Restoration crews and carpet cleaners need to dry wet floors, carpets and the feet of walls after a leak or a wet clean. They need a portable, low-profile air mover: an electric blower that sends a wide jet along the floor. It runs unattended for days in damp rooms, partly under shelves and furniture. One person carries it in one hand. Between jobs it stands on end in a hallway or is stacked in a van. Crews usually link three units from one wall outlet, so each must feed two more through standard NEMA 5-15 outlets.

The maker builds cleaning and ventilation equipment. It has an assembly line and a test bay, and buys from the trade's usual moulders, rotomoulders, foundries, sheet-metal, machining and rubber shops, and motor and wiring suppliers.

| Need | Target or limit |
|---|---|
| Volume | 20,000 a year |
| Body in use, cord aside | at most 500 x 500 mm, 240 mm high |
| Mass with cord | at most 11 kg |
| Free airflow | 1,750 m³/h |
| Supply | 115 V, 60 Hz; off and three speeds |
| Three linked units | at most 12 A together |
| Cord | at least 4 m, stowed on the unit; holds a 156 N pull |
| Openings | keep out a 12 mm test finger; guards bear a 150 N push |
| Carrying | jerks of three times its weight |
| Setting down | 5 g, flat or on end |
| Stacking | three high, without sliding off |
| Duty | continuous, 5 to 35 °C, dripping water |
| Factory cost | at most 85 US dollars, tools apart |

**Design reasoning**

**What the brief asks in numbers**

The flow is 1,750 / 3,600 = 0.49 m³/s. Three units on 12 A leave 4 A each. I plan for 9.6 kg with cord, so a jerk on the handle is 9.6 x 9.81 x 3 = 280 N. Motor and rotor weigh about 5.1 kg, so a 5 g set-down puts 250 N on their mount.

**1. Lay the wheel flat to stay under 240 mm**

An upright centrifugal blower stands taller than its wheel, and the wheel I need is 318 mm. An axial fan facing along the floor has about 220 mm left for its blades, and at 1,600 rpm their tips reach only 18 m/s. I therefore lay a centrifugal wheel flat. Air enters from above, and a scroll turns it out of one side. The body is 450 x 450 mm with its feet, and 212 mm high.

**2. Sink the motor into the wheel**

A motor wholly under the back plate would raise the wheel by about 65 mm, to 277 mm overall, which is over the limit. A 120 mm motor in the 220 mm inlet would block 30% of it. So the wheel's centre is a dome, and the motor stands inside it.

**3. Move the air without overloading the motor**

- Eleven backward-curved blades suit a free outlet. Forward-curved ones draw the most power just there.
- The tip speed is π x 0.318 x 1,600 / 60 = 26.6 m/s. Blades 91 mm high at the rim need a radial speed of 0.49 / (π x 0.318 x 0.091) = 5.4 m/s, a fifth of that.
- The inlet throat dips 9 mm into the wheel's eye with 4 mm of radial gap at its end, which limits the leak back.
- The scroll starts 13 mm from the wheel at the tongue and widens toward the outlet.
- The outlet grille leaves about 240 cm² free. At full flow the jet would leave at 20 m/s.

**4. Make the wheel in two mouldings**

A shroud moulded over curved blades would trap the tool. The wheel therefore has straight-pull blades, and a separate ring is hot-plate welded along their top edges. Both are PP with 30% glass. The wheel is moulded round a steel bush, which a nut clamps against the shaft's shoulder, so no plastic lies in the clamped joint. A key carries the torque, at most 322 W / 167.6 rad/s = 1.9 N m.

**5. Hold the motor across the floor**

A 2 mm galvanised steel channel, 340 x 150 mm, bridges the floor to four bosses tied to the housing's walls. Beside its 124 mm motor hole only two strips 13 mm wide remain. A 250 N set-down bends them with 13.7 N m. With the 14 mm lips the stress is about 73 MPa; as flat strips they would see about 790 MPa.

**6. Build the body from two shells**

Rotomoulded housings have cheap tools, but long cycles and thick walls. At 20,000 a year and 85 dollars, injection moulding wins. It also forms scroll, bosses, cable space and handle in the same shots. The shells are 3 mm flame-retardant PP, parted across the handle and the top of the outlet. The handle is a hollow section about 23 x 34 mm; 280 N over its 148 mm opening gives about 5 MPa.

**7. Deal with water and heat**

The roof falls away from the inlet at 9°. Six drains and eight slots empty the floor, which stands 9 mm up on rubber feet. The slots lie under the motor, and six windows in the wheel's dome draw air past it. Drips through the inlet can also fall through these windows onto the motor, whose enclosure I haven't specified yet. It must be drip-proof, or the windows need covers.

**8. Keep the controls out of the airstream**

A flame-retardant ABS box stands outside the scroll wall. The motor's cable passes that wall in a grommet. Part of the panel is sunk 9 mm, so the knob ends inside the shell's side.

The cord feeds a 12 A breaker, then the duplex socket and the speed switch. A tapped induction motor with a run capacitor gives three speeds without electronics, which serves the cost. The sockets stay live when the fan is off, so linked units keep running. In wet rooms the breaker can't prevent a shock, so the cord must have a rainproof ground-fault interrupter just behind its plug, which also guards the linked units and resets itself after a power cut; its price has to go into the costing. Inside the plug it would cover the next outlet, 38 mm away.

**9. Use the inlet guard for cord and stacking**

A skirt under the guard's frame forms a cord channel. One turn takes about 1.2 m, so 4.6 m of cord needs about four. Nineteen bars deepen to 18 mm in the middle to bear a hand. A 6 mm ring under the floor drops into the window of the unit below, with about 1.6 mm of play a side. Four more feet along one edge let the unit stand on end.

**Making**

- Injection moulding: both shells, both grilles, control box, wheel, wheel ring and cord clip. Skins are even, but draft gives the tall scroll wall and the blades thick roots, which lengthen the cycle. Slides form the edge-foot pads and the control panel. The grommet's hole is drilled.
- Turning and broaching: hub bush, in free-cutting steel.
- Progressive die: motor bracket.
- Compression moulding: eight EPDM feet.
- Bought: motor, capacitor, switch, knob, breaker, socket, cord with plug and interrupter, strain relief, splices, ring terminal, grommet, P-clip, balance clips, key and fasteners.

**Assembly**

1. Screw six feet to the lower shell.
2. Bolt the motor to its bracket, fit earth screw, ring terminal and key, and screw the bracket down. Fit grommet, cable and P-clip.
3. Weld the ring to the wheel and balance it with clips in two planes. Push it on; add washer and nut.
4. Screw in the capacitor. Fit switch and breaker to the box, pass the cord through its top, wire the socket while it is outside, and rivet it in. Add knob and strain relief.
5. With the box beside the shell, connect the motor and crimp the earth and neutral splices. Lower the box over them and screw it from below.
6. Slide in the outlet grille, close the upper shell with nine screws, and spin the wheel by hand.
7. Fit the last two feet, cord clip and intake grille. Test earth, insulation and speeds; wind the cord.

**Check against the brief**

| Target | Verdict |
|---|---|
| 20,000 a year | not shown yet: the processes suit it, but the moulding cycles and the assembly line's pace must be worked out |
| Size | met: 450 x 450 x 212 mm; the larger scroll must stay within 500 mm |
| Mass | met as modelled: 9.6 kg with cord; the interrupter, the larger scroll and any larger motor must share the 1.4 kg left |
| Airflow | missed on estimate: 1,100 to 1,500 m³/h; a flow bench must settle it |
| Supply and speeds | met: the motor is for 115 V, 60 Hz and three speeds, and the switch has off and three speeds |
| Linked current | met with this motor: 3 x 2.8 = 8.4 A; a larger one must keep to 4 A |
| Cord length | met: 4.6 m; its stowage stays open until the interrupter is laid in |
| Cord pull | to be tested at 156 N |
| Finger | to be tested, as a bar may give when pressed. Seventeen intake bars at 14.2 mm would leave up to 11.7 mm, only 0.3 mm under the finger. The nineteen, evenly spaced over the 254 mm window, leave (254 - 19 x 3.4) / 20 = 9.5 mm, at the price of a little inlet area. The outlet grille's gaps are 10 mm |
| 150 N on guards | to be tested |
| Carrying | to be tested at 280 N, or at three times the new weight if it grows |
| Setting down | to be tested |
| Stacking | to be tested; the lowest frame carries about 190 N |
| Duty | missed in dripping water until the cord has its interrupter and the motor is kept from drips; the rest is to be tested; I expect the motor case at 65 to 70 °C in a 25 °C room, so at 75 to 80 °C in one of 35 °C, which its supplier must confirm for continuous duty |
| Cost | not costed; two shells, the tapped motor and standard electrical parts serve it, but parts, interrupter and assembly must be added up against 85 dollars before release |

The airflow is the main weakness. The handle opening leaves the scroll only 38 mm beside the wheel. A larger outlet would pass more air but slow the jet, and steeper blades would overload the motor. The scroll must grow into the 50 mm of unused width, at the price of mass, and the flow bench must show whether the wheel and motor have to grow too, within 4 A and 11 kg.

Smaller trade-offs: the scroll walls only butt at the parting and the shells' lap has 0.3 mm of play, so some air leaks. The wheel has no brake and coasts to rest.

I haven't yet put the interrupter, the motor's protection from drips and the larger scroll into the model below. For the interrupter I must first choose a unit, then lay the wound cord so that it stows clear of the unit stacked above. I won't release the air mover without the interrupter and that protection, nor before the bench shows 1,750 m³/h.

design.py (build123d, millimetres) builds the pieces and their assembly, and ends with product, the parts list, where each made piece names the folder of its shop programs. Its other words: bodies: what moves as one, the first standing still; joins: how the copies of a body hold; joints: a tree, each at 0 in the pose drawn; holds_by: the pair that keeps a setting, or hand, or load; flexible: thin and springy; cables: drawn only; order: each copy with the way it comes from, and how far; show: about six seconds of the product at work; set: formed after fitting; slack: loose by nature, but captive; yearly: how many are made in a year; spec: the ratings, loads, sizes and flows of such a product. Part 1 of 2:

FILE: design.py
from functools import cache
from math import asin, cos, degrees, radians, sin, tan

from build123d import *


def polar(r, angle, at=(0, 0)):
    return at[0] + r * cos(radians(angle)), at[1] + r * sin(radians(angle))


# Pieces are built as the unit lies flat: z runs along the wheel's axis toward the inlet, and z = 0 is the shells' parting.
WALL, ROOT, DRAFT, RIB_DRAFT, PLAY = 3, 0.8, 1, 0.5, 0.3
SMALL, LARGE = 4, 4.8  # thread-forming screws
PILOT, CLEAR = {SMALL: 3.2, LARGE: 3.9}, {SMALL: 4.5, LARGE: 5.4}
BOSS = {SMALL: 9, LARGE: 10}

# Shells
LEFT, RIGHT, BOTTOM, TOP, CORNER = -240, 210, -185, 231, 17
ROOF_EDGE, BASE_EDGE, SMALL_EDGE = 9, 6, 4
HANDLE_TOP, HANDLE_HALF, HANDLE_FOOT = 253, 87, 127
SLOT_LOW, SLOT_HIGH, SLOT_WIDE, SLOT_NARROW = 200, 230, 74, 53
GRIP_HALF, GRIP_BACK = 78, -16  # the back of the grip
NOTCH_X, NOTCH_LOW, NOTCH_HIGH = 172, -143, -102
ROOF, ROOF_SLOPE = 40, 9  # the conical roof, at the inlet's foot
FACET_Y, FACET_SLOPE, FACET_BLEND = 163, 16, 40  # the flat that falls from the roof to the handle
INLET_R, CREST, FLARE, THROAT_R, THROAT_END = 160, 77, 38, 110, 34
POSTS, POST_TOP = [(x, y) for x in (-114, 114) for y in (-134, 134)], 56
CLIP_AT, CLIP_SEAT = (185, 156), 24
BASE = -111
FLOOR = BASE + WALL
LAP, LIP = 1.4, 3.5  # lapped rim
WELLS = [(-216, 207), (-100, 226), (100, 226), (190, 211), (191, 110), (193, -66), (100, -168), (-110, -167), (-220, -166)]
WELL_D = 11
SCROLL_AT, SCROLL_R, SCROLL_R2, SCROLL_TOP, SCROLL_T = (7, 10), 186, 208, 204, 1.6
TONGUE_ANGLE, TONGUE_R, SPREAD = 235, 15, 8  # the scroll is narrowest here, and the outlet widens from here
OUTLET_LOW, OUTLET_HIGH, SILL = -148, 186, -101
STOPS, STOP_L = (-65, 20, 105), 9  # they back the outlet grille
PAD_D, PAD_H, FOOT_SEAT = 23.5, 6, BOTTOM - PLAY
FRONT_FEET, REAR_FEET = [[(x, z) for x in (-141, 163)] for z in (12.5, -90)]  # the rear pair
BASE_FEET = [(-170, -165), (-170, 211), (160, 211), (175, -112)]  # each stands close under a wall
FOOT_D, FOOT_H, FOOT_CUP = 20, 12, 20.4  # half of an edge foot stands in its pad
SPIGOT_D, SPIGOT, FOOT_WEB, FOOT_HOLE = 8, 4.5, 5.1, 10  # the washer seats on the spigot and squeezes the web by an eighth
WASHER_D, WASHER_T, GATE_D = 12, 1, 6
LOW_BOSS, RIB_H = 12, 6
RIBS = [(-218, 184.5, 66), (-218, 176, -66)]  # from x, to x, at y; water runs out between them
DRAINS, DRAIN_D = [(-205, -90), (-205, 0), (-205, 130), (150, 0), (0, -168), (140, -165)], 5
VENTS, VENT_R, VENT_L, VENT_W = 8, 40, 24, 5  # under the motor
NEST_H, NEST_T = 6, 2.2  # the ring that drops into the window of the unit below

# Intake grille
RIM_LEFT, RIM_RIGHT, RIM_HALF, RIM_CUT, RIM, KNEE = -192, 178, 182, 56, 71, 76
CROWN, CROWN_HALF, CROWN_CUT, CUT_ANGLE = 92, 151, 34, 37
WINDOW_X, WINDOW_Y, WINDOW_CUT = 124, 127, 32
BAR_LOW, BAR_HIGH, BAR_W, RIB_W, PITCH, BARS = 78, 85, 3.4, 2.8, 12.87, 19
KEEL, KEEL_IN, KEEL_OUT = 67, 105, 138  # the bars deepen toward the middle
INNER_X, OUTER_X, RAY_X, DIAGONAL_X = 26.5, 78, (8.5, 35), 100
RECESS_D, RECESS = 12.5, CROWN - 5
SKIRT_HALF, SKIRT_R = 169, 105  # the cord winds on it

# Outlet grille
FLANGE, FLANGE_T, LOUVRE_DEPTH, ROWS, COLUMNS, SLAT = 8, 2.5, 14, 8, 12, 2

# Wheel
WHEEL_R, PLATE, DOME_TOP, DOME_R = 159, -75, 26, 45
HOOD_R, HOOD_TOP, HOOD_FOOT = 67, -20, 80  # the step over the motor
BLADES, BLADE_IN, BLADE_WRAP, BLADE_R, BLADE_T = 11, 94, 44, 205, 2
BLADE_TOP, BLADE_ROOT, RAKE = 33, 1, 0.4  # the leading edge leans back by this share of the blade, to end under the ring
RING_RIM, RING_SLOPE, RING_LIP, EYE_R, EYE_TOP, EYE_BEND = 19, 17, 2, 117, 43, 14
HUB_D, HUB_L, SPOKES = 29, 24, 6
AIRWAY_R, AIRWAY_W, AIRWAY_ARC = 57, 12, 30  # windows in the hood, which draw air along the motor
BALANCE_HIGH, BALANCE_LOW = 0.8, 0.2  # a clip in each plane, so far up the leading edge
BUSH_D, BUSH_L, GROOVE_D, GROOVE_W, CHAMFER = 22, 28, 19, 4, 0.5
SHOULDER, GROOVE = DOME_TOP - BUSH_L, DOME_TOP - HUB_L / 2
SHAFT, KEY, KEY_L, KEY_SEAT, KEYWAY = 12, 4, 20, 3.5, 7.8  # DIN 6885 key on a 12 mm shaft

# Motor and bracket
MOTOR_D, MOTOR_BACK, MOTOR_FRONT, EAR_R, EAR_T, JOURNAL = 120, -100, -16, 72, 3, 15
SEAT, SEAT_X, SEAT_Y, GUSSET, SHEET = -85, 60, (-144, 182), 17, 2  # the bracket bridges the floor from wall to wall
BRACKET, BRACKET_END, BRACKET_HOLE, BRACKET_LIP, BEND_R, BOLT_HOLE = 150, 7, 124, 14, 2, 5.5
BRACKET_L, BRACKET_MID = SEAT_Y[1] - SEAT_Y[0] + 2 * BRACKET_END, sum(SEAT_Y) / 2
LIGHTENING = [(-112, 56), (128, 90)]  # at y, diameter
EARS = SEAT + SHEET
MOTOR_BOLTS = [polar(EAR_R, 45 + 90 * k) for k in range(4)]
SEAT_SCREWS = [(x, y) for x in (-SEAT_X, SEAT_X) for y in SEAT_Y]
EARTH_AT, EARTH_HOLE, TOOTHED_T = (0, -70), 4.5, 0.5
LUG_D, LUG_HOLE, LUG_T, BARREL_D, BARREL_L = 8, 4.3, 0.75, 3.3, 4.8  # M4 ring terminal for the 18 AWG (0.82 mm2) earth core
SLEEVE_AT, SLEEVE_D, SLEEVE_L = 7, 4.3, 10  # a serrated washer under the ring makes room for its sleeve
BUNDLE, BAND, BAND_W, BAND_SCREW, BAND_END, BAND_LEGS, BAND_BOSS = 8, 1.2, 10, 12, 17, 2.6, 8  # nylon P-clip
LEAD_CLIP = Pos(96, -49, FLOOR + BAND_BOSS + BAND_LEGS) * Rot(Z=75) * Rot(X=180)  # its loop hangs beside the boss
PORT_ANGLE, PORT_Z, PORT_D, PORT_T, GROMMET_D, GROMMET_RIM = -38, -91, 12, 3, 16, 2  # the motor's cable passes the scroll in a grommet
PORT = Pos(*polar(SCROLL_R - PORT_T / 2, PORT_ANGLE, SCROLL_AT), PORT_Z) * Rot(Z=PORT_ANGLE) * Rot(Y=90)  # on the scroll's inner face, z outward

# Control box
BOX_X, PANEL_X, BOX_LOW, BOX_HIGH, BOX_TOP, BOX_WALL = 120, 200, -177, -80, 4.5, 2.5
SUNK, SUNK_Y = 9, -139  # the part of the panel that keeps the knob inside the shell
BEZEL_LOW, BEZEL_HIGH, BEZEL = -173, -84, 7.5
BOX_EARS = [(116.5, -168), (182, -76.5)]
ENTRY, ENTRY_D, ENTRY_FLATS = (188, -124), 14, 12.6
SOCKET_AT, SWITCH_AT, BREAKER_AT = (-106, -53), (-152, -44, SUNK), (-152, -14, SUNK)  # y, z and depth on the panel
SOCKET_PITCH, SOCKET_D, SOCKET_FLATS, SOCKET_L, SOCKET_W, SOCKET_BACK = 38.1, 34, 28.5, 70, 33, 15  # NEMA 5-15R duplex
STRAP_L, STRAP_W, STRAP_T, STRAP_SLOTS, RIVET_HOLE = 106.4, 20, 1.2, 83.3, 4.1  # its NEMA WD 6 strap, with the plaster ears snapped off
BLADE_PITCH, EARTH_PIN = 12.7, 11.9  # NEMA 5-15
SOCKET_LIVE, SOCKET_NEUTRAL, SOCKET_EARTH = [(x, 17.5, -9) for x in (-10, 10)], [(x, -17.5, -9) for x in (-10, 10)], (27, -17.5, -9)
SWITCH_TAGS = [(*polar(8, a), -22) for a in (180, 90, 0, 270)]  # common and three speeds
BREAKER_TAGS = [(x, 0, -32) for x in (8, -8)]
NECK_D, NECK_L, PEG, STEP = 10, 6, 10.5, 30
SPINDLE, SPINDLE_FLAT, SPINDLE_END = 6, 4.5, 16  # 6 mm D shaft
KNOB_D, KNOB_H, KNOB_BORE, KNOB_HOLLOW, KNOB_GRIP = 20, 16, 13, 16, 0.02
CAPACITOR_EAR, CAPACITOR_BOSS = (145, -141), 17

# Cord and clip
CORD, CLIP_W, CLIP_L = 8.4, 18, 17
CLIP_H, CLIP_T, CLIP_GRIP, CLIP_CORD, CLIP_GAP = 17.5, 2.5, 7.8, 11, 6.8  # the jaws pinch the cord above the screw's head
PLUG_AT, PLUG_LEAN, PLUG_TWIST, PLUG_L, HOOK = (203, 34, 56), 19, 20, 51, (0, 10, 33)

UP = (Align.CENTER, Align.CENTER, Align.MIN)
DOWN = (Align.CENTER, Align.CENTER, Align.MAX)


def rounded(*corners):
    """A face through corners (x, y, radius)."""
    with BuildSketch() as face:
        Polygon(*[c[:2] for c in corners], align=None)
        for x, y, radius in corners:
            if radius:
                fillet(face.vertices().sort_by_distance((x, y))[0], radius)
    return face.sketch


def drafted(sketch, start, end, angle, neutral=None):
    """A prism that narrows by angle from start to end, and has the sketch's size at neutral (or at start)."""
    way = (0, 0, 1 if end > start else -1)
    with BuildPart() as prism:
        extrude(sketch.moved(Pos(Z=start)), abs(end - start), dir=way)
        walls = prism.faces().filter_by(lambda f: abs(f.normal_at().Z) < 0.1)
        draft(walls, Plane((0, 0, start if neutral is None else neutral), z_dir=way), angle)
    return prism.part


def oblong(x0, x1, y0, y1, radius=0):
    return rounded((x0, y0, radius), (x1, y0, radius), (x1, y1, radius), (x0, y1, radius))


def peg(d, start, end, angle=RIB_DRAFT):
    """A round boss or core pin of diameter d at end, which widens toward start."""
    root = d / 2 + abs(end - start) * tan(radians(angle))
    return Solid.make_cone(root, d / 2, abs(end - start), Plane((0, 0, start), z_dir=(0, 0, end - start)))


def rod(d, start, end):
    return Solid.make_cylinder(d / 2, abs(end - start), Plane.XY.offset(min(start, end)))


def turned(*corners):
    """A body of revolution through corners (r, z, radius)."""
    with BuildPart() as body:
        with BuildSketch(Plane.XZ):
            add(rounded(*corners))
        revolve(axis=Axis.Z)
    return body.part


def pilot(d, bottom, mouth):
    """The cored hole for a thread-forming screw."""
    return peg(PILOT[d], bottom, mouth, -RIB_DRAFT)


def screw_boss(d, start, end):
    return peg(BOSS[d], start, end) - pilot(d, start, end)


def plan(t):
    """The shells' outline with the handle, t inside their skin."""
    with BuildSketch() as outline:
        add(rounded((LEFT, BOTTOM, CORNER), (RIGHT, BOTTOM, CORNER), (RIGHT, TOP, CORNER), (HANDLE_FOOT, TOP, 35),
                    (HANDLE_HALF, HANDLE_TOP, 20), (-HANDLE_HALF, HANDLE_TOP, 20), (-HANDLE_FOOT, TOP, 35), (LEFT, TOP, CORNER)))
        add(rounded((-SLOT_WIDE, SLOT_LOW, 8), (SLOT_WIDE, SLOT_LOW, 8), (SLOT_NARROW, SLOT_HIGH, 8), (-SLOT_NARROW, SLOT_HIGH, 8)), mode=Mode.SUBTRACT)
        if t:
            offset(amount=-t)
    return outline.sketch


def scroll(mouth, start):
    """The spiral wall from the outlet round the tongue and back to the outlet, thinnest at the parting."""
    (x, y), low, high = SCROLL_AT, OUTLET_LOW - FLANGE / 2, OUTLET_HIGH + FLANGE / 2
    nose = polar(SCROLL_R + TONGUE_R, TONGUE_ANGLE, SCROLL_AT)
    crest = (x + SCROLL_R - SCROLL_R2 + (SCROLL_R2**2 - (SCROLL_TOP - y) ** 2) ** 0.5, SCROLL_TOP)
    with BuildSketch() as band:
        with BuildLine():
            spiral = CenterArc(SCROLL_AT, SCROLL_R, TONGUE_ANGLE, 360 - TONGUE_ANGLE)
            tongue = CenterArc(nose, TONGUE_R, TONGUE_ANGLE - 180, 270 + SPREAD - TONGUE_ANGLE)
            knee = (tongue @ 1).X - ((tongue @ 1).Y - low) / tan(radians(SPREAD))
            FilletPolyline(tongue @ 1, (knee, low), (mouth, low), radius=60)
            rise = TangentArc(spiral @ 1, crest, tangent=spiral % 1)
            Polyline(rise @ 1, (4 - SLOT_WIDE, SCROLL_TOP + 8), (mouth, high))
            offset(amount=SCROLL_T / 2)
        make_face()
    return drafted(band.sketch, start, 0, RIB_DRAFT, neutral=0)


def openings(t=0):
    """The outlet and the opening for the control box, both open to the parting, t inside their ends."""
    outlet = oblong(LEFT - 9, LEFT + WALL + 2.5, OUTLET_LOW + t, OUTLET_HIGH - t)
    panel = oblong(PANEL_X, RIGHT + 9, BEZEL_LOW + t, BEZEL_HIGH - t)
    return [drafted(sketch, LIP + 1, low, RIB_DRAFT, neutral=low) for sketch, low in ((outlet, SILL), (panel, FLOOR))]


def edge_feet(places):
    return [Location((x, FOOT_SEAT, z), (90, 0, 0)) for x, z in places]


def foot_pad():
    """A cup with a flat floor for the foot, and a spigot for its washer."""
    with BuildPart() as pad:
        add(peg(PAD_D, -WALL, PAD_H, DRAFT))
        fillet(pad.edges().sort_by(Axis.Z)[-1], 1)
        add(peg(FOOT_CUP, PAD_H, 0, DRAFT), mode=Mode.SUBTRACT)
        add(peg(SPIGOT_D, 0, SPIGOT, DRAFT))
    return pad.part


def foot_hole():
    return pilot(SMALL, SPIGOT - FOOT_HOLE, SPIGOT)


def stops(start, end):
    """Ribs behind the outlet grille's flange, which leans with the wall."""
    x = LEFT + WALL + FLANGE_T + 2 * PLAY - min(end, 0) * tan(radians(DRAFT))
    return [drafted(oblong(x, x + STOP_L, y - 1, y + 1), start, end, DRAFT / 2, neutral=end) for y in STOPS]


@cache
def upper_form(t):
    """The upper shell as a solid, t inside its skin."""
    foot, reach, lean = INLET_R - t, 400, (CREST - ROOF) * tan(radians(DRAFT))
    with BuildPart() as form:
        add(turned((0, -9, 0), (reach, -9, 0), (reach, ROOF - t - (reach - foot) * tan(radians(ROOF_SLOPE)), 0), (foot, ROOF - t, 3 + t), (foot - lean, CREST - t, 8 - t),
                   (THROAT_R + t + lean, CREST - t, FLARE - t), (THROAT_R + t, THROAT_END, 0), (0, THROAT_END, 0)))
        with Locations(Location((0, FACET_Y, ROOF - t), (-FACET_SLOPE, 0, 0)) * Pos(Y=1)):
            Box(2 * reach, reach, 30, align=(Align.CENTER, Align.MIN, Align.MIN), mode=Mode.SUBTRACT)
        fillet(form.edges(Select.NEW).sort_by(Axis.Z)[-1], FACET_BLEND - t)
        add(drafted(plan(t), 0, CREST + 1, DRAFT), mode=Mode.INTERSECT)
        fillet(form.edges(Select.NEW).filter_by(lambda e: e.center().Z > 1), ROOF_EDGE - t)
        add(drafted(oblong(NOTCH_X - t, RIGHT + 9, NOTCH_LOW - t, NOTCH_HIGH + t, 3 + t), ROOF, -1, DRAFT, neutral=0), mode=Mode.SUBTRACT)
        fillet(form.edges(Select.NEW).filter_by(lambda e: e.center().Z > 1), SMALL_EDGE - t)
        with Locations(CLIP_AT):  # the pocket keeps the clip from turning
            x, y = CLIP_W / 2 + PLAY + t, CLIP_L / 2 + PLAY + t
            add(drafted(oblong(-x, x, -y, y, 0.5 + t), ROOF, CLIP_SEAT - t, DRAFT, neutral=CLIP_SEAT - t), mode=Mode.SUBTRACT)
    return form.part


@cache
def make_upper_shell():
    with BuildPart() as inside:
        add([scroll(LEFT + WALL + FLANGE_T + 2, ROOF + 5), *stops(ROOF, 1)])
        with Locations(*WELLS):
            add(screw_boss(LARGE, ROOF, 0))
        with Locations(CLIP_AT):
            add(peg(BOSS[SMALL], CLIP_SEAT, CLIP_SEAT - 15))
        add(upper_form(WALL / 2), mode=Mode.INTERSECT)
    with BuildPart() as rebate:
        add(drafted(plan(LAP), 0, LIP + 0.5, DRAFT))
        add([drafted(plan(WALL + PLAY), 0, LIP + 0.5, DRAFT), *openings(1)], mode=Mode.SUBTRACT)
    with BuildPart() as shell:
        add(upper_form(0))
        with Locations(*POSTS):
            add(screw_boss(LARGE, ROOF - 4, POST_TOP))
        with Locations(*edge_feet(FRONT_FEET)):
            add(foot_pad())
        add(upper_form(WALL), mode=Mode.SUBTRACT)
        add(inside.part)
        add(rebate.part, mode=Mode.SUBTRACT)
        add(drafted(oblong(NOTCH_X - 4, RIGHT - WALL - PLAY, NOTCH_LOW - 4, NOTCH_HIGH + 4), 0, BOX_TOP + 0.5, DRAFT), mode=Mode.SUBTRACT)  # over the control box
        with Locations(CLIP_AT):
            add(pilot(SMALL, CLIP_SEAT - 13, CLIP_SEAT), mode=Mode.SUBTRACT)
        with Locations(*edge_feet(FRONT_FEET)):
            add(foot_hole(), mode=Mode.SUBTRACT)
    return shell.part


@cache
def lower_form(t):
    """The lower shell as a solid, t inside its skin; a room stands above the rim."""
    with BuildPart() as hand_room:
        add(drafted(oblong(-GRIP_HALF - t, GRIP_HALF + t, SLOT_LOW + 6 - t, HANDLE_TOP + 30, 20 + t), GRIP_BACK + t, BASE - 5, -DRAFT, neutral=0))
        fillet(hand_room.faces().sort_by(Axis.Z)[-1].edges(), 6 + t)
    with BuildPart() as form:
        add(drafted(plan(t), 2 * t, BASE + t, DRAFT, neutral=0))
        fillet(form.faces().sort_by(Axis.Z)[0].edges(), BASE_EDGE - t)
        add(hand_room.part, mode=Mode.SUBTRACT)
        fillet(form.edges(Select.NEW), SMALL_EDGE - t)
        with Locations(*WELLS):
            add(peg(WELL_D + 1.6 * t, BASE - 1, t - WALL), mode=Mode.SUBTRACT)
        with Locations(*BASE_FEET):
            add(peg(FOOT_CUP + 1.6 * t, BASE - 1, FLOOR + t, DRAFT), mode=Mode.SUBTRACT)
    return form.part


def base_feet():
    return [Location((x, y, FLOOR), (180, 0, 0)) for x, y in BASE_FEET]


def floor_rib(x0, x1, y0, y1, top):
    return drafted(oblong(x0 - 1.1, x1 + 1.1, y0 - 1.1, y1 + 1.1), FLOOR, top, RIB_DRAFT)


@cache
def lower_moulding():
    small_bosses = [(CAPACITOR_EAR, CAPACITOR_BOSS), (tuple((LEAD_CLIP * Pos(BAND_SCREW, 0)).position)[:2], BAND_BOSS)]
    with BuildPart() as inside:
        with Locations((0, 0, FLOOR)):
            Box(600, 600, WALL, align=DOWN)
        add([scroll(LEFT + WALL + FLANGE_T + 4.2, FLOOR - 1), *stops(FLOOR, SILL - 0.5)])
        add([floor_rib(x0, x1, y, y, FLOOR + RIB_H) for x0, x1, y in RIBS])
        add([Pos(at) * peg(BOSS[SMALL], FLOOR, FLOOR + high) for at, high in small_bosses])
        for x, y in SEAT_SCREWS:  # each boss is braced both ways, and tied to the wall
            wall = SCROLL_TOP - 1 if y > 0 else SCROLL_AT[1] - (SCROLL_R**2 - (x - SCROLL_AT[0]) ** 2) ** 0.5 + 1
            add([Pos(x, y) * peg(BOSS[LARGE], FLOOR, SEAT), floor_rib(x - GUSSET, x + GUSSET, y, y, SEAT - BRACKET_LIP),
                 floor_rib(x, x, min(wall, y - GUSSET), max(wall, y + GUSSET), SEAT - 1)])
        fillet(inside.edges().filter_by_position(Axis.Z, FLOOR, FLOOR + 0.1).filter_by(lambda e: e.length < 500), ROOT)
        with Locations(*base_feet()):
            add(peg(BOSS[SMALL], -1, SPIGOT - FOOT_HOLE - 2))
        add(lower_form(WALL / 2), mode=Mode.INTERSECT)
    with BuildPart() as shell:
        add(lower_form(0))
        add(drafted(plan(LAP + PLAY), 0, LIP, DRAFT))  # lip
        add(drafted(window_outline(0) - window_outline(-NEST_T), BASE, BASE - NEST_H, 2 * DRAFT))
        with Locations(*edge_feet(REAR_FEET)):
            add(foot_pad())
        with Locations(*base_feet()):
            add(peg(SPIGOT_D, 0, SPIGOT, DRAFT))
        add(peg(GATE_D, BASE, BASE - NEST_H, 2 * DRAFT))  # the stub that the hot sprue bush leaves
        add(lower_form(WALL), mode=Mode.SUBTRACT)
        add(openings(), mode=Mode.SUBTRACT)
        add(inside.part)
        with Locations(*SEAT_SCREWS):
            add(pilot(LARGE, FLOOR, SEAT), mode=Mode.SUBTRACT)
        add([Pos(at) * pilot(SMALL, FLOOR - 1.2, FLOOR + high) for at, high in small_bosses], mode=Mode.SUBTRACT)
        with Locations(*edge_feet(REAR_FEET), *base_feet()):
            add(foot_hole(), mode=Mode.SUBTRACT)
        with Locations(*WELLS):
            add(rod(CLEAR[LARGE], -WALL, 0), mode=Mode.SUBTRACT)
        with BuildSketch(Plane.XY.offset(BASE)):
            with Locations(*BOX_EARS):
                Circle(CLEAR[SMALL] / 2)
            with Locations(*DRAINS):
                Circle(DRAIN_D / 2)
            with PolarLocations(VENT_R, VENTS):
                SlotOverall(VENT_L, VENT_W)
        extrude(amount=WALL, mode=Mode.SUBTRACT)
    return shell.part


def make_lower_shell():
    return lower_moulding() - PORT * rod(PORT_D, -1, PORT_T + 1)


def octagon(left, right, half, cut, radius, t=0):
    """An eight-sided outline with its corners cut at CUT_ANGLE, drawn in by t."""
    low = half - cut * tan(radians(CUT_ANGLE))
    corners = [(right, low), (right - cut, half), (left + cut, half), (left, low)]
    with BuildSketch() as outline:
        add(rounded(*[(x, y, radius) for x, y in corners], *[(x, -y, radius) for x, y in corners[::-1]]))
        if t:
            offset(amount=-t)
    return outline.sketch


def window_outline(t):
    return octagon(-WINDOW_X, WINDOW_X, WINDOW_Y, WINDOW_CUT, 18, -t)


def window(t, low=BAR_LOW):
    return drafted(window_outline(t), CROWN + 1, low, 10, neutral=BAR_LOW)

@cache
def frame_form(t):
    """The grille's frame as a solid, t inside its skin."""
    with BuildPart() as form:
        for z, inset in ((RIM, t), (KNEE - 0.6 * t, t + 0.2)):
            with BuildSketch(Plane.XY.offset(z)):
                add(octagon(RIM_LEFT, RIM_RIGHT, RIM_HALF, RIM_CUT, 14, inset))
        with BuildSketch(Plane.XY.offset(CROWN - t)):
            add(octagon(-CROWN_HALF, CROWN_HALF, CROWN_HALF, CROWN_CUT, 14, t / 4))
        loft(ruled=True)
        fillet(form.edges().filter_by(Plane.XY).group_by(Axis.Z)[1], 4.5 - t)
        fillet(form.faces().sort_by(Axis.Z)[-1].edges(), 12 - t)
        add(window(t), mode=Mode.SUBTRACT)
        fillet(form.faces().sort_by(Axis.Z)[-1].inner_wires()[0].edges(), 6 - t)
        with Locations(*POSTS):
            add(peg(RECESS_D + 1.6 * t, CROWN + 1, RECESS - t, DRAFT), mode=Mode.SUBTRACT)
    return form.part

@cache
def make_intake_grille():
    runs = [((-WINDOW_X - 5, row), (WINDOW_X + 5, row)) for row in range(-(BARS // 2), BARS // 2 + 1)]  # (x, row) to (x, row)
    for side in (-1, 1):
        runs += [((side * OUTER_X, -6), (side * OUTER_X, 6)), ((side * INNER_X, -2), (side * INNER_X, 2))]
        runs += [((side * INNER_X / 2, -2), (side * INNER_X / 2, 2)), ((0, side), (0, 2 * side))]
        for up in (-1, 1):
            runs += [((side * INNER_X, 2 * up), (side * DIAGONAL_X, 9 * up)), ((side * RAY_X[0], 2 * up), (side * RAY_X[1], 10.3 * up))]
    with BuildSketch() as lattice:
        add([SlotCenterPoint(((x0 + x1) / 2, (row0 + row1) / 2 * PITCH), (x1, row1 * PITCH), BAR_W if row0 == row1 else RIB_W, mode=Mode.PRIVATE)
             for (x0, row0), (x1, row1) in runs])
    with BuildPart() as bars:
        add(drafted(lattice.sketch, BAR_LOW, KEEL, 2))
        add(turned((0, KEEL, 0), (KEEL_IN, KEEL, 0), (KEEL_OUT, BAR_LOW, 0), (0, BAR_LOW, 0)), mode=Mode.INTERSECT)
        add(drafted(lattice.sketch, BAR_LOW, BAR_HIGH, 3))
        with Locations((0, 0, BAR_HIGH)):
            Box(INNER_X, 2 * PITCH, 2, align=DOWN)  # centre plate
        add(window(WALL / 2, KEEL), mode=Mode.INTERSECT)
    with BuildPart() as skirt:
        with BuildSketch() as ring:
            RectangleRounded(2 * SKIRT_HALF, 2 * SKIRT_HALF, SKIRT_R)
            offset(amount=-1.8, mode=Mode.SUBTRACT)
        add(drafted(ring.sketch, CROWN, ROOF - 9, RIB_DRAFT, neutral=ROOF))
        with Locations((0, 0, ROOF + 1)):  # its edge follows the roof, so the cord can't wedge under it
            Cone(INLET_R + 10 / tan(radians(ROOF_SLOPE)), INLET_R, 10, align=DOWN, mode=Mode.SUBTRACT)
        with PolarLocations(0, 4):  # they centre it on the inlet and take knocks off the posts
            add(drafted(oblong(INLET_R + PLAY, SKIRT_HALF - 1, -0.9, 0.9), CROWN, ROOF + 4, RIB_DRAFT, neutral=ROOF + 4))
        add(Solid.make_box(400, 400, 30, Plane((-200, -200, RIM))) - frame_form(WALL / 2), mode=Mode.SUBTRACT)
    with BuildPart() as grille:
        add(frame_form(0))
        add(frame_form(WALL), mode=Mode.SUBTRACT)
        add([bars.part, skirt.part])
        with Locations(*POSTS):
            add(peg(BOSS[LARGE], RECESS - 1, POST_TOP))
            add(peg(CLEAR[LARGE], POST_TOP, RECESS), mode=Mode.SUBTRACT)
    return grille.part


def make_outlet_grille():
    """Built on its flange, with x up from the sill and z outward."""
    high, wide = -SILL - PLAY, OUTLET_HIGH - OUTLET_LOW - 2 * PLAY
    row, column = (high - 2 * WALL + SLAT) / ROWS, (wide - 2 * WALL + SLAT) / COLUMNS
    cell = drafted(oblong(SLAT / 2, row - SLAT / 2, SLAT / 2, column - SLAT / 2, 1.5), WALL - LOUVRE_DEPTH, WALL, DRAFT, neutral=0)
    with BuildPart() as grille:
        add(drafted(oblong(-3.5, high + FLANGE, -wide / 2 - FLANGE, wide / 2 + FLANGE, 2), 0, -FLANGE_T, DRAFT))
        for end in (WALL, WALL - LOUVRE_DEPTH):
            add(drafted(oblong(0, high, -wide / 2, wide / 2, 1), 0, end, DRAFT))
        with Locations((WALL - SLAT / 2, WALL - SLAT / 2 - wide / 2)):
            with GridLocations(row, column, ROWS, COLUMNS, align=(Align.MIN, Align.MIN)):
                add(cell, mode=Mode.SUBTRACT)
    return grille.part


def on_panel(y, z, sunk=0):
    """The inner face of the control panel, with z outward and x toward the floor."""
    return Pos(PANEL_X - sunk - BOX_WALL, y, FLOOR) * Rot(Y=-DRAFT) * Pos(Z=z - FLOOR) * Rot(Y=90)


@cache
def box_form(t):
    """The control box as a solid, t inside its skin."""
    with BuildSketch() as outline:
        left, low, high, front, step = BOX_X + t, BOX_LOW + t, BOX_HIGH - t, PANEL_X - t, SUNK_Y + 0.4 * t
        Polygon((left, low), (front - SUNK, low), (front - SUNK, step), (front, step + SUNK), (front, high), (left, high), align=None)
        with Locations(SCROLL_AT):
            Circle(SCROLL_R + WALL + t, mode=Mode.SUBTRACT)
        fillet(outline.vertices(), 5 - t)
    with BuildPart() as form:
        add(drafted(outline.sketch, FLOOR, BOX_TOP - t, DRAFT))
        fillet(form.faces().sort_by(Axis.Z)[-1].edges(), 3 - t)
    return form.part


def panel_holes():
    with BuildPart() as pins:
        with Locations(on_panel(*SOCKET_AT)):
            x, y = SOCKET_L / 2 + PLAY, SOCKET_W / 2 + PLAY
            add(Pos(Z=-0.5) * extrude(oblong(-x, x, -y, y, 3), BOX_WALL + 0.6, mode=Mode.PRIVATE))
            with GridLocations(STRAP_SLOTS, 0, 2, 1):
                add(rod(RIVET_HOLE, -0.5, BOX_WALL + 0.1))
        with Locations(on_panel(*SWITCH_AT), on_panel(*BREAKER_AT)):
            add(rod(NECK_D + PLAY, -0.5, BOX_WALL + 0.1))
        with Locations(on_panel(*SWITCH_AT) * Pos(PEG, 0)):
            add(rod(3.1, -0.5, BOX_WALL + 0.1))
    return pins.part


def relief_section(play):
    with BuildSketch() as section:
        Circle(ENTRY_D / 2 - play)
        Rectangle(ENTRY_FLATS - 2 * play, 2 * ENTRY_D, mode=Mode.INTERSECT)
    return section.sketch


def lead_notch():
    """It straddles the grommet."""
    half = GROMMET_D / 2 + 2
    return Pos(SCROLL_AT) * Rot(Z=PORT_ANGLE) * drafted(oblong(SCROLL_R, SCROLL_R + 9, -half, half), FLOOR, PORT_Z + half, 3)


@cache
def make_control_box():
    high, half = BOX_TOP - 1 - FLOOR, (BEZEL_HIGH - BEZEL_LOW) / 2 - PLAY
    with BuildSketch() as bezel:
        add(oblong(-high, -0.5, -half, half))
        add(oblong(BOX_WALL - high, 1, BOX_WALL - half, half - BOX_WALL, 1), mode=Mode.SUBTRACT)
    with BuildPart() as box:
        add(box_form(0))
        with Locations(on_panel((BEZEL_LOW + BEZEL_HIGH) / 2, FLOOR)):
            add(drafted(bezel.sketch, -SUNK, BOX_WALL + BEZEL, DRAFT, neutral=0))
        with Locations(*BOX_EARS):
            add(peg(BOSS[SMALL], FLOOR, FLOOR + LOW_BOSS))
            add(pilot(SMALL, FLOOR + LOW_BOSS, FLOOR), mode=Mode.SUBTRACT)
        add([box_form(BOX_WALL), panel_holes(), lead_notch()], mode=Mode.SUBTRACT)
        with BuildSketch(Plane.XY.offset(BOX_TOP)):
            with Locations(ENTRY):
                add(relief_section(0))
        extrude(amount=-BOX_WALL, mode=Mode.SUBTRACT)
        with Locations(on_panel(*SWITCH_AT) * Pos(Z=BOX_WALL)):
            with PolarLocations(KNOB_D / 2 + 2.5, 4, 180 - 1.5 * STEP, 4 * STEP):
                Box(3, 1, 1, mode=Mode.SUBTRACT)  # ticks for off and three speeds
    return box.part


def under_ring(r, t=0):
    """(r, z) on the cone where the blades end and the wheel ring lies, raised by t."""
    return r, RING_RIM + t + (WHEEL_R - RING_LIP - r) * tan(radians(RING_SLOPE))


def dome(t):
    """Back plate and dome as a solid, t under their face."""
    return turned((0, PLATE - 9, 0), (WHEEL_R + t, PLATE - 9, 0), (WHEEL_R + t, PLATE + WALL - t, 0), (HOOD_FOOT - 0.8 * t, PLATE + WALL - t, 8 + t),
                  (HOOD_R - 0.9 * t, HOOD_TOP - t / 2, 20 - t), (DOME_R + 3 - 0.9 * t, -t / 2, 8 + t), (DOME_R - 0.9 * t, DOME_TOP - t, 18 - t), (0, DOME_TOP - t, 0))


def bush_blank():
    r = BUSH_D / 2
    return turned((0, SHOULDER, 0), (r - CHAMFER, SHOULDER, 0), (r, SHOULDER + CHAMFER, 0), (r, GROOVE - GROOVE_W / 2, 0), (GROOVE_D / 2, GROOVE - GROOVE_W / 2, 0),
                  (GROOVE_D / 2, GROOVE + GROOVE_W / 2, 0), (r, GROOVE + GROOVE_W / 2, 0), (r, DOME_TOP, 0), (0, DOME_TOP, 0))


def make_hub_bush():
    with BuildPart() as bush:
        add(bush_blank())
        add(rod(SHAFT, SHOULDER, DOME_TOP), mode=Mode.SUBTRACT)
        chamfer(bush.edges().filter_by(GeomType.CIRCLE).group_by(SortBy.RADIUS)[0], CHAMFER)
        with Locations((KEYWAY / 2, 0, SHOULDER)):
            Box(KEYWAY, KEY, BUSH_L, align=UP, mode=Mode.SUBTRACT)
    return bush.part


@cache
def camber():
    """The middle line of a blade, which trails the anticlockwise turn; its tip centres the ring by the lip."""
    with BuildLine() as line:
        RadiusArc((BLADE_IN, 0), polar(WHEEL_R - RING_LIP - BLADE_T / 2 - 0.13, -BLADE_WRAP), BLADE_R)
    return line.wire()


def leading_edge(share):
    """A frame on the leading edge, share of the way up: x runs up it, and z points into the blade."""
    foot, top, at = [camber() @ (0.01 + RAKE * k) + Vector(0, 0, PLATE + WALL + k * (BLADE_TOP - PLATE - WALL)) for k in (0, 1, share)]
    across = (camber() % (RAKE * share)).cross(Vector(0, 0, 1))
    into = (top - foot).cross(across)
    return Plane(at, across.cross(into), into)


def airways():
    with BuildSketch() as slot:
        SlotArc(CenterArc((0, 0), AIRWAY_R, -AIRWAY_ARC / 2, AIRWAY_ARC, mode=Mode.PRIVATE), AIRWAY_W)
    pin = drafted(slot.sketch, HOOD_TOP - 9, 3, 2 * DRAFT, neutral=HOOD_TOP / 2)
    return [Rot(Z=360 / SPOKES * (k + 0.5)) * pin for k in range(SPOKES)]


@cache
def make_wheel():
    with BuildSketch() as section:
        SlotArc(camber(), BLADE_T)
    with BuildPart() as blade:
        add(drafted(section.sketch, PLATE + 1, BLADE_TOP, RIB_DRAFT, neutral=BLADE_TOP))
        split(bisect_by=leading_edge(0.5))
    with BuildPart() as hub:
        add(peg(HUB_D, DOME_TOP, DOME_TOP - HUB_L))
        with PolarLocations(0, SPOKES):
            add(drafted(oblong(HUB_D / 2 - 2, DOME_R + 15, -1, 1), DOME_TOP, DOME_TOP - 18, RIB_DRAFT))
        add(dome(WALL / 2), mode=Mode.INTERSECT)
    with BuildPart() as wheel:
        add(dome(0))
        with PolarLocations(0, BLADES):
            add(blade.part)
        fillet(wheel.edges(Select.NEW), BLADE_ROOT)
        add([dome(WALL), *airways()], mode=Mode.SUBTRACT)
        add(hub.part)
        add(bush_blank(), mode=Mode.SUBTRACT)
        add(turned((*under_ring(EYE_R + 0.1), EYE_BEND), (*under_ring(WHEEL_R), 0), (WHEEL_R, EYE_TOP, 0), (EYE_R, EYE_TOP, 0)), mode=Mode.SUBTRACT)
    return wheel.part


def make_wheel_ring():
    rim, lean = WHEEL_R - RING_LIP, 0.1
    return turned((rim, RING_RIM - WALL, 0), (WHEEL_R, RING_RIM - WALL, 0), (*under_ring(WHEEL_R - lean, WALL), 1.5), (*under_ring(EYE_R + WALL + lean, WALL), EYE_BEND - WALL),
                  (EYE_R + WALL, EYE_TOP, 0), (EYE_R, EYE_TOP, 0), (*under_ring(EYE_R + lean), EYE_BEND), (rim, RING_RIM, 0))


def make_motor_bracket():
    half, tip = BRACKET / 2, SHEET - BRACKET_LIP
    side = [(half - SHEET, 0, BEND_R), (half - SHEET, tip, 0), (half, tip, 0), (half, SHEET, BEND_R + SHEET)]
    with BuildPart() as bracket:
        with BuildSketch(Plane.XZ.offset(-BRACKET_MID)):
            add(rounded(*side, *[(-x, z, r) for x, z, r in side[::-1]]))
        extrude(amount=BRACKET_L / 2, both=True)
        with BuildSketch():
            for y, d in [(0, BRACKET_HOLE), *LIGHTENING]:
                with Locations((0, y)):
                    Circle(d / 2)
            with Locations(*MOTOR_BOLTS, *SEAT_SCREWS):
                Circle(BOLT_HOLE / 2)
            with Locations(EARTH_AT):
                Circle(EARTH_HOLE / 2)
        extrude(amount=SHEET, mode=Mode.SUBTRACT)
    return bracket.part


def make_foot():
    hole, recess = SPIGOT_D / 2 + PLAY, WASHER_D / 2 + 0.2
    return turned((hole, 0, 0), (FOOT_D / 2, 0, 0), (FOOT_D / 2 - 0.4, FOOT_H, 2), (recess + 0.2, FOOT_H, 0.5), (recess, FOOT_WEB, 0), (hole, FOOT_WEB, 0))


def clip_pin():
    return Location((0, 0, CLIP_L / 2), (-90, 0, 0)) * (rod(CLEAR[SMALL], 0, CLIP_T) + peg(8.6, CLIP_H + 1, CLIP_T, DRAFT))


def make_cord_clip():
    """Built with its jaws along z and opening to +y."""
    half, lip = CLIP_W / 2, CLIP_GAP / 2
    side = [(half, 0, 1), (half, 7, 3), (lip + 2.4, CLIP_CORD, 2), (lip + 2.1, CLIP_H - 4, 2), (lip + 4, CLIP_H, 0.4), (lip + 1.9, CLIP_H, 0.4),
            (lip, CLIP_H - 4, 1), (lip - 0.5, CLIP_CORD - 2.4, 0.5), (half - 2, 6, 1), (half - 2, CLIP_T, 1)]
    with BuildSketch() as section:
        add(rounded(*side, *[(-x, y, r) for x, y, r in side[::-1]]))
        with Locations((0, CLIP_CORD)):
            Circle(CLIP_GRIP / 2, mode=Mode.SUBTRACT)
    with BuildPart() as clip:
        add(drafted(section.sketch, 0, CLIP_L, RIB_DRAFT, neutral=CLIP_L / 2))
        add(clip_pin(), mode=Mode.SUBTRACT)
    return clip.part


# Bought parts


def make_motor():
    with BuildPart() as motor:
        add(rod(MOTOR_D, MOTOR_BACK, MOTOR_FRONT))
        fillet(motor.edges().group_by(Axis.Z)[-1], 14)
        add(rod(40, MOTOR_BACK - 5, MOTOR_FRONT + 6))  # bearing seats
        with BuildSketch(Plane.XY.offset(EARS)):
            with PolarLocations(EAR_R - 5, 4, start_angle=45):
                RectangleRounded(26, 16, 5)
            with Locations(*MOTOR_BOLTS):
                Circle(BOLT_HOLE / 2, mode=Mode.SUBTRACT)
            with Locations(EARTH_AT):  # earth tab
                SlotCenterPoint((0, 6), (0, 0), 12)
                Circle(EARTH_HOLE / 2, mode=Mode.SUBTRACT)
        extrude(amount=EAR_T)
        add(rod(JOURNAL + 0.1, MOTOR_BACK, 0), mode=Mode.SUBTRACT)
    return motor.part


def make_key():
    with BuildPart() as key:
        with BuildSketch():
            SlotOverall(KEY_L, KEY)
        extrude(amount=KEY)
        chamfer(key.edges().filter_by(Plane.XY), 0.2)
    return key.part


def key_place():
    return Location((KEY_SEAT, 0, SHOULDER + BUSH_L / 2 - 1), (0, 90, 0))


def make_motor_shaft():
    with BuildPart() as shaft:
        add([rod(JOURNAL, MOTOR_BACK + 0.1, SHOULDER), rod(SHAFT - 0.02, SHOULDER, DOME_TOP - 2), rod(10, DOME_TOP - 2, DOME_TOP + 16)])
        with BuildSketch(Plane(key_place())):
            SlotOverall(KEY_L, KEY)
        extrude(amount=KEY, mode=Mode.SUBTRACT)
    return shaft.part


def make_capacitor():
    """Built from the underside of its ear."""
    with BuildPart() as case:
        with Locations((0, -18, -12)):
            Box(36, 24, 48, align=UP)
        fillet(case.edges(), 1)
        Box(12, 13, 2.5, align=UP)
        Cylinder(2.15, 6, mode=Mode.SUBTRACT)
    return case.part


def make_socket():
    shoulder, face = 4, 7
    with BuildPart() as socket:
        with BuildSketch(Plane.XY.offset(-SOCKET_BACK)):
            RectangleRounded(SOCKET_L, SOCKET_W, 3)
        extrude(amount=SOCKET_BACK + shoulder)
        with BuildSketch():
            with GridLocations(SOCKET_PITCH, 0, 2, 1):
                Circle(SOCKET_D / 2)
                Rectangle(SOCKET_FLATS, 2 * SOCKET_D, mode=Mode.INTERSECT)
            Rectangle(SOCKET_L, SOCKET_W, mode=Mode.INTERSECT)
        extrude(amount=face)
        with GridLocations(SOCKET_PITCH, 0, 2, 1):
            for side, slot in ((-1, 8.7), (1, 7.1)):  # neutral and live
                with Locations((-3, side * BLADE_PITCH / 2)):
                    Box(slot, 2, 22, mode=Mode.SUBTRACT)
            with Locations((EARTH_PIN - 3, 0)):
                Cylinder(2.6, 28, mode=Mode.SUBTRACT)
        add(rod(3.5, -STRAP_T, shoulder), mode=Mode.SUBTRACT)  # 6-32, for a wall plate
    return socket.part


def make_socket_terminals():
    with BuildPart() as metal:
        with BuildSketch():  # the ends of the strap
            RectangleRounded(STRAP_L, STRAP_W, 2)
            Rectangle(SOCKET_L, SOCKET_W, mode=Mode.SUBTRACT)
            with GridLocations(STRAP_SLOTS, 0, 2, 1):
                SlotOverall(7, RIVET_HOLE, rotation=90, mode=Mode.SUBTRACT)
        extrude(amount=-STRAP_T)
        with Locations(*SOCKET_LIVE, *SOCKET_NEUTRAL, SOCKET_EARTH):
            Cylinder(3.5, 2, rotation=(90, 0, 0))
    return metal.part


def make_rivet():
    """Built as set, from under its head."""
    back = -BOX_WALL - STRAP_T
    return turned((0, 1.7, 0), (2.7, 1.4, 0), (4.2, 0.6, 0), (4.2, 0, 0), (2, 0, 0), (2, back, 0), (2.9, back - 0.6, 1), (2.9, back - 2, 1), (1.8, back - 5.6, 1), (0, back - 5.6, 0))


def make_grommet():
    with BuildPart() as grommet:
        add([rod(GROMMET_D, -GROMMET_RIM, 0), rod(GROMMET_D, PORT_T, PORT_T + GROMMET_RIM)])
        fillet(grommet.edges(), 0.8)
        add(rod(PORT_D, 0, PORT_T))
        add(rod(BUNDLE, -GROMMET_RIM, PORT_T + GROMMET_RIM), mode=Mode.SUBTRACT)
        fillet(grommet.edges().filter_by(GeomType.CIRCLE).filter_by(lambda e: abs(e.radius - BUNDLE / 2) < 0.1), 0.4)
    return grommet.part


def make_balance_clip(gap):
    """Built on the inside of its crown, with its jaws along z."""
    thick, wide, long = 0.5, 12, 10
    with BuildPart() as clip:
        with Locations((0, 0, -thick)):
            Box(wide, gap + 2 * thick, long, align=UP)
        fillet(clip.edges().filter_by(Axis.X).group_by(Axis.Z)[0], thick)
        Box(wide, gap, long, align=UP, mode=Mode.SUBTRACT)
    return clip.part


def make_splice():
    """Built from its mouth."""
    return turned((3.8, 0, 0), (4.5, 0, 0), (4.5, 8, 0), (3, 10, 0), (3, 18, 2), (0, 18, 0), (0, 8, 0), (3.8, 8, 0))


def make_tags(places):
    with BuildPart() as tags:
        with Locations(*places):
            Box(0.8, 6.3, 8, align=UP)
    return tags.part


def make_switch():
    with BuildPart() as switch:
        add([rod(26, -14, 0), rod(NECK_D, 0, NECK_L), Pos(PEG, 0) * rod(2.8, 0, 2)])
        add(rod(SPINDLE + 0.1, -8, NECK_L), mode=Mode.SUBTRACT)
    return switch.part


def d_section(tight=0):
    with BuildSketch() as section:
        Circle((SPINDLE - tight) / 2)
        with Locations((0, SPINDLE_FLAT - tight / 2)):
            Rectangle(SPINDLE, SPINDLE, mode=Mode.SUBTRACT)
    return section.sketch


def make_spindle():
    with BuildPart() as spindle:
        extrude(d_section(), SPINDLE_END)
        add(rod(SPINDLE, -7.9, NECK_L))
    return spindle.part


def make_knob():
    """Built from its underside; its mark and its flat face +y."""
    with BuildPart() as knob:
        add(rod(KNOB_D, 0, KNOB_H))
        chamfer(knob.edges().sort_by(Axis.Z)[-1], 0.9)
        with PolarLocations(KNOB_D / 2 + 0.25, 20, 9):  # flutes
            add(rod(2.4, 3, KNOB_H - 1), mode=Mode.SUBTRACT)
        add(rod(KNOB_HOLLOW, 0, KNOB_H - 2.5) - rod(9.5, 3, KNOB_H), mode=Mode.SUBTRACT)
        extrude(d_section(KNOB_GRIP), KNOB_BORE, mode=Mode.SUBTRACT)
        with Locations((0, KNOB_D / 4, KNOB_H)):
            Box(1.2, 6, 0.8, mode=Mode.SUBTRACT)  # mark
    return knob.part


def make_breaker():
    with BuildPart() as breaker:
        Box(29, 15, 24, align=DOWN)
        add([rod(NECK_D, 0, NECK_L), rod(6.5, NECK_L, NECK_L + 4)])
    return breaker.part

def make_strain_relief():
    """Built closed, with its flats toward y; its ridges pinch the cord."""
    head, tail, panel = 7.2, 10.8, 3.1
    with BuildPart() as bush:
        add(rod(ENTRY_D - 0.2, -panel, 0))
        with Locations((0, 0, -panel)):
            Cone(ENTRY_D / 2 - 0.9, ENTRY_D / 2 + 0.5, tail - panel, align=DOWN)  # snaps behind the wall
        Box(20, ENTRY_FLATS - 0.2, 30, mode=Mode.INTERSECT)
        add(rod(17, 0, head) & Box(17, ENTRY_FLATS + 2.4, 30, mode=Mode.PRIVATE))
        fillet(bush.faces().sort_by(Axis.Z)[-1].edges(), 0.8)
        add(rod(8, -tail, head), mode=Mode.SUBTRACT)
        for y, z in ((0.5, -tail), (-0.5, -0.35 * tail), (0.5, 0.4 * head)):
            add(Pos(0, y) * rod(8, z, z + 0.4 * tail), mode=Mode.SUBTRACT)
        Box(20, 0.3, tail, align=DOWN, mode=Mode.SUBTRACT)  # the split between its halves
        Box(10, 0.3, head, align=(Align.MAX, Align.CENTER, Align.MIN), mode=Mode.SUBTRACT)
    return bush.part

def make_lead_clip():
    r, bend, high = (BUNDLE + BAND) / 2, 1 + BAND / 2, 1.5 * BAND + 0.2
    fall = asin((r + BAND / 2 - high - bend) / (r + bend))
    knee = (r + bend) * cos(fall)
    with BuildPart() as clip:
        with BuildLine(Plane.XZ) as path:
            Line((BAND_END, BAND / 2), (0, BAND / 2))
            CenterArc((0, r + BAND / 2), r, -90, -270 - degrees(fall))
            CenterArc((knee, high + bend), bend, 180 - degrees(fall), 90 + degrees(fall))
            Line((knee, high), (BAND_END, high))
        with BuildSketch(Plane((BAND_END, 0, BAND / 2), (0, 1, 0), (-1, 0, 0))):
            Rectangle(BAND_W, BAND)
        sweep(path=path.line)
        with Locations((BAND_SCREW, 0)):
            Cylinder(2.2, 10, mode=Mode.SUBTRACT)
        fillet(clip.edges().filter_by(Axis.Z).group_by(Axis.X)[-1], 4)
    return clip.part


def make_plug():
    with BuildPart() as plug:
        with Locations((0, 3 - EARTH_PIN)):
            Box(13, 18, 26, align=UP)  # over the earth pin
        fillet(plug.edges().filter_by(lambda e: e.center().Y < -8 and e.center().Z > 1), 6)
        with BuildSketch():
            RectangleRounded(23, 14, 3)
        with BuildSketch(Plane.XY.offset(HOOK[2])):
            RectangleRounded(15, 13, 3)
        loft()
        add(peg(10, HOOK[2], PLUG_L, 3))
        for k in range(3):
            add(rod(14 - k, PLUG_L - 13 + 4.5 * k, PLUG_L - 10 + 4.5 * k))  # bend relief
        with BuildSketch(Plane.XY.offset(HOOK[2])):  # the hook that holds it to the wound cord
            SlotCenterPoint((0, HOOK[1] / 2), HOOK[:2], 14)
            with Locations(HOOK[:2]):
                Circle(CORD / 2 + 0.3, mode=Mode.SUBTRACT)
                Rectangle(CORD, CORD - 1.4, align=(Align.MIN, Align.CENTER), mode=Mode.SUBTRACT)
        extrude(amount=3, both=True)
    return plug.part


def make_plug_contacts():
    with BuildPart() as contacts:
        with GridLocations(BLADE_PITCH, 0, 2, 1):
            Box(1.52, 6.35, 17.5, align=DOWN)
        with Locations((0, 0, -11.7)):
            Cylinder(1.6, 20, rotation=(0, 90, 0), mode=Mode.SUBTRACT)
        with Locations((0, -EARTH_PIN)):
            Cylinder(4.75 / 2, 20.6, align=DOWN)
        fillet(contacts.edges().group_by(Axis.Z)[0], 1.9)
    return contacts.part


def make_ring_terminal():
    """Built on the ring's face; the lead leaves along +x."""
    with BuildPart() as ring:
        with BuildSketch():
            Circle(LUG_D / 2)
            Rectangle(SLEEVE_AT - 0.2, 0.85 * BARREL_D, align=(Align.MIN, Align.CENTER))
            Circle(LUG_HOLE / 2, mode=Mode.SUBTRACT)
        extrude(amount=LUG_T)
        with BuildSketch(Plane.YZ.offset(SLEEVE_AT - 0.8)):
            with Locations((0, BARREL_D / 2)):
                Circle(BARREL_D / 2)
                Circle(BARREL_D / 2 - LUG_T, mode=Mode.SUBTRACT)
        extrude(amount=BARREL_L)
    return ring.part


def make_terminal_sleeve():
    with BuildPart() as sleeve:
        with BuildSketch(Plane.YZ.offset(SLEEVE_AT)):
            with Locations((0, BARREL_D / 2)):
                Circle(SLEEVE_D / 2)
                Circle(BARREL_D / 2 + 0.03, mode=Mode.SUBTRACT)
        extrude(amount=SLEEVE_L)
    return sleeve.part


def make_screw(d, length, head, high, point):
    with BuildPart() as screw:
        add(turned((0, -length, 0), (d / 2 - point / 2, -length, 0), (d / 2, point - length, 0), (d / 2, 0, 0), (head / 2, 0, 0), (head / 2, high, high / 2), (0, high, 0)))
        with Locations((0, 0, high)):
            with PolarLocations(0, 2, angular_range=180):
                Box(d, d / 4, 1.3 * high, mode=Mode.SUBTRACT)  # cross recess
    return screw.part


def tapping(d, length):
    return make_screw(d, length, 1.9 * d, 0.83 * d, 0.8 * d)


def make_washer(bore, d, thick):
    return rod(d, 0, thick) - rod(bore, 0, thick)


def make_nut(d, flats, high, collar=0):
    with BuildPart() as nut:
        with BuildSketch():
            RegularPolygon(flats / 2, 6, major_radius=False)
        extrude(amount=high)
        if collar:
            add(rod(0.93 * flats, high, high + collar))
        add(rod(d, 0, high + collar), mode=Mode.SUBTRACT)
    return nut.part


STAND = Pos(Z=FOOT_H - FOOT_SEAT) * Rot(X=90)  # on edge, inlet toward -y
FLIP = Rot(X=180)
OUTLET = Pos(LEFT + WALL + PLAY, (OUTLET_LOW + OUTLET_HIGH) / 2, 0) * Rot(Y=-DRAFT) * Pos(Z=SILL) * Rot(Y=-90)
SOCKET, SWITCH, BREAKER = on_panel(*SOCKET_AT), on_panel(*SWITCH_AT), on_panel(*BREAKER_AT) * Rot(Z=90)
OFF = SWITCH * Rot(Z=90 + 1.5 * STEP)
PLUG = Pos(PLUG_AT) * Rot(Z=PLUG_LEAN) * Rot(X=-90) * Rot(Z=90 + PLUG_TWIST)
EARTH = Pos(*EARTH_AT, SEAT - TOOTHED_T) * FLIP
CAPACITOR = Pos(*CAPACITOR_EAR, FLOOR + CAPACITOR_BOSS)
SPLICE, NEUTRAL_SPLICE = [Pos(x, y, -36) for x, y in ((171, -132), (174, -120))]  # tucked up into the box, mouth down
FEET = edge_feet(FRONT_FEET + REAR_FEET) + base_feet()

if __name__ == "__main__":
    foot, foot_washer, foot_screw = make_foot(), make_washer(4.3, WASHER_D, WASHER_T), tapping(SMALL, 10)
    small_screw, shell_screw, bracket_screw, grille_screw = tapping(SMALL, 14), tapping(LARGE, 16), tapping(LARGE, 19), tapping(LARGE, 45)
    bolt, lock_nut, panel_nut, rivet = make_screw(5, 16, 9.5, 3.7, 0.6), make_nut(5, 8, 4.7, 1.5), make_nut(NECK_D, 12, 2), make_rivet()
    assembly = Compound(children=[
        STAND * make_lower_shell(),  # Lower shell-1
        STAND * make_upper_shell(),  # Upper shell-1
        STAND * make_intake_grille(),  # Intake grille-1
        STAND * OUTLET * make_outlet_grille(),  # Outlet grille-1
        STAND * make_control_box(),  # Control box-1
        STAND * make_wheel(),  # Wheel-1
        STAND * make_wheel_ring(),  # Wheel ring-1
        STAND * make_hub_bush(),  # Hub bush-1
        STAND * leading_edge(BALANCE_HIGH).location * make_balance_clip(2.1),  # Balance clip-1
        STAND * leading_edge(BALANCE_LOW).location * make_balance_clip(3.2),  # Wide balance clip-1
        STAND * Pos(Z=SEAT) * make_motor_bracket(),  # Motor bracket-1
        STAND * Pos(*CLIP_AT, CLIP_SEAT) * Rot(X=90) * Pos(Z=-CLIP_L / 2) * make_cord_clip(),  # Cord clip-1
        *[STAND * at * foot for at in FEET],  # Foot
        STAND * make_motor(),  # Motor-1
        STAND * make_motor_shaft(),  # Motor shaft-1
        STAND * key_place() * make_key(),  # Key-1
        STAND * Pos(Z=DOME_TOP) * make_washer(10.5, 20, 2),  # Wheel washer-1
        STAND * Pos(Z=DOME_TOP + 2) * make_nut(10, 16, 8.4, 3),  # Wheel nut-1
        STAND * CAPACITOR * make_capacitor(),  # Capacitor-1
        STAND * SOCKET * make_socket(),  # Socket-1
        STAND * SOCKET * make_socket_terminals(),  # Socket terminals-1
        STAND * SWITCH * make_switch(),  # Speed switch-1
        STAND * SWITCH * make_tags(SWITCH_TAGS),  # Switch terminals-1
        STAND * OFF * make_spindle(),  # Switch spindle-1
        STAND * OFF * Pos(Z=BOX_WALL + 1) * make_knob(),  # Knob-1
        STAND * BREAKER * make_breaker(),  # Circuit breaker-1
        STAND * BREAKER * make_tags(BREAKER_TAGS),  # Breaker terminals-1
        *[STAND * at * Pos(Z=BOX_WALL) * panel_nut for at in (SWITCH, BREAKER)],  # Panel nut
        STAND * Pos(*ENTRY, BOX_TOP) * Rot(Z=90) * make_strain_relief(),  # Strain relief-1
        STAND * PLUG * make_plug(),  # Plug-1
        STAND * PLUG * make_plug_contacts(),  # Plug contacts-1
        STAND * EARTH * make_ring_terminal(),  # Earth terminal-1
        STAND * EARTH * make_terminal_sleeve(),  # Earth terminal sleeve-1
        *[STAND * Pos(*EARTH_AT, z) * make_washer(4.3, 8, TOOTHED_T) for z in (EARS + EAR_T, SEAT - TOOTHED_T)],  # Earth washer
        STAND * Pos(*EARTH_AT, EARS + EAR_T + TOOTHED_T) * make_screw(4, 14, 8, 3.1, 0.5),  # Earth screw-1
        STAND * EARTH * Pos(Z=LUG_T) * make_nut(4, 7, 3.2, 1.8),  # Earth nut-1
        STAND * SPLICE * make_splice(),  # Earth splice-1
        STAND * NEUTRAL_SPLICE * make_splice(),  # Neutral splice-1
        STAND * PORT * make_grommet(),  # Grommet-1
        *[STAND * SOCKET * Pos(side * STRAP_SLOTS / 2, 0, BOX_WALL) * rivet for side in (-1, 1)],  # Socket rivet
        *[STAND * Pos(x, y, EARS + EAR_T) * bolt for x, y in MOTOR_BOLTS],  # Motor bolt
        *[STAND * Pos(x, y, SEAT) * FLIP * lock_nut for x, y in MOTOR_BOLTS],  # Motor nut
        *[STAND * Pos(x, y, EARS) * bracket_screw for x, y in SEAT_SCREWS],  # Bracket screw
        *[STAND * Pos(x, y, -WALL) * FLIP * shell_screw for x, y in WELLS],  # Shell screw
        *[STAND * Pos(x, y, RECESS) * grille_screw for x, y in POSTS],  # Grille screw
        *[STAND * at * Pos(Z=SPIGOT) * foot_washer for at in FEET],  # Foot washer
        *[STAND * at * Pos(Z=SPIGOT + WASHER_T) * foot_screw for at in FEET],  # Foot screw
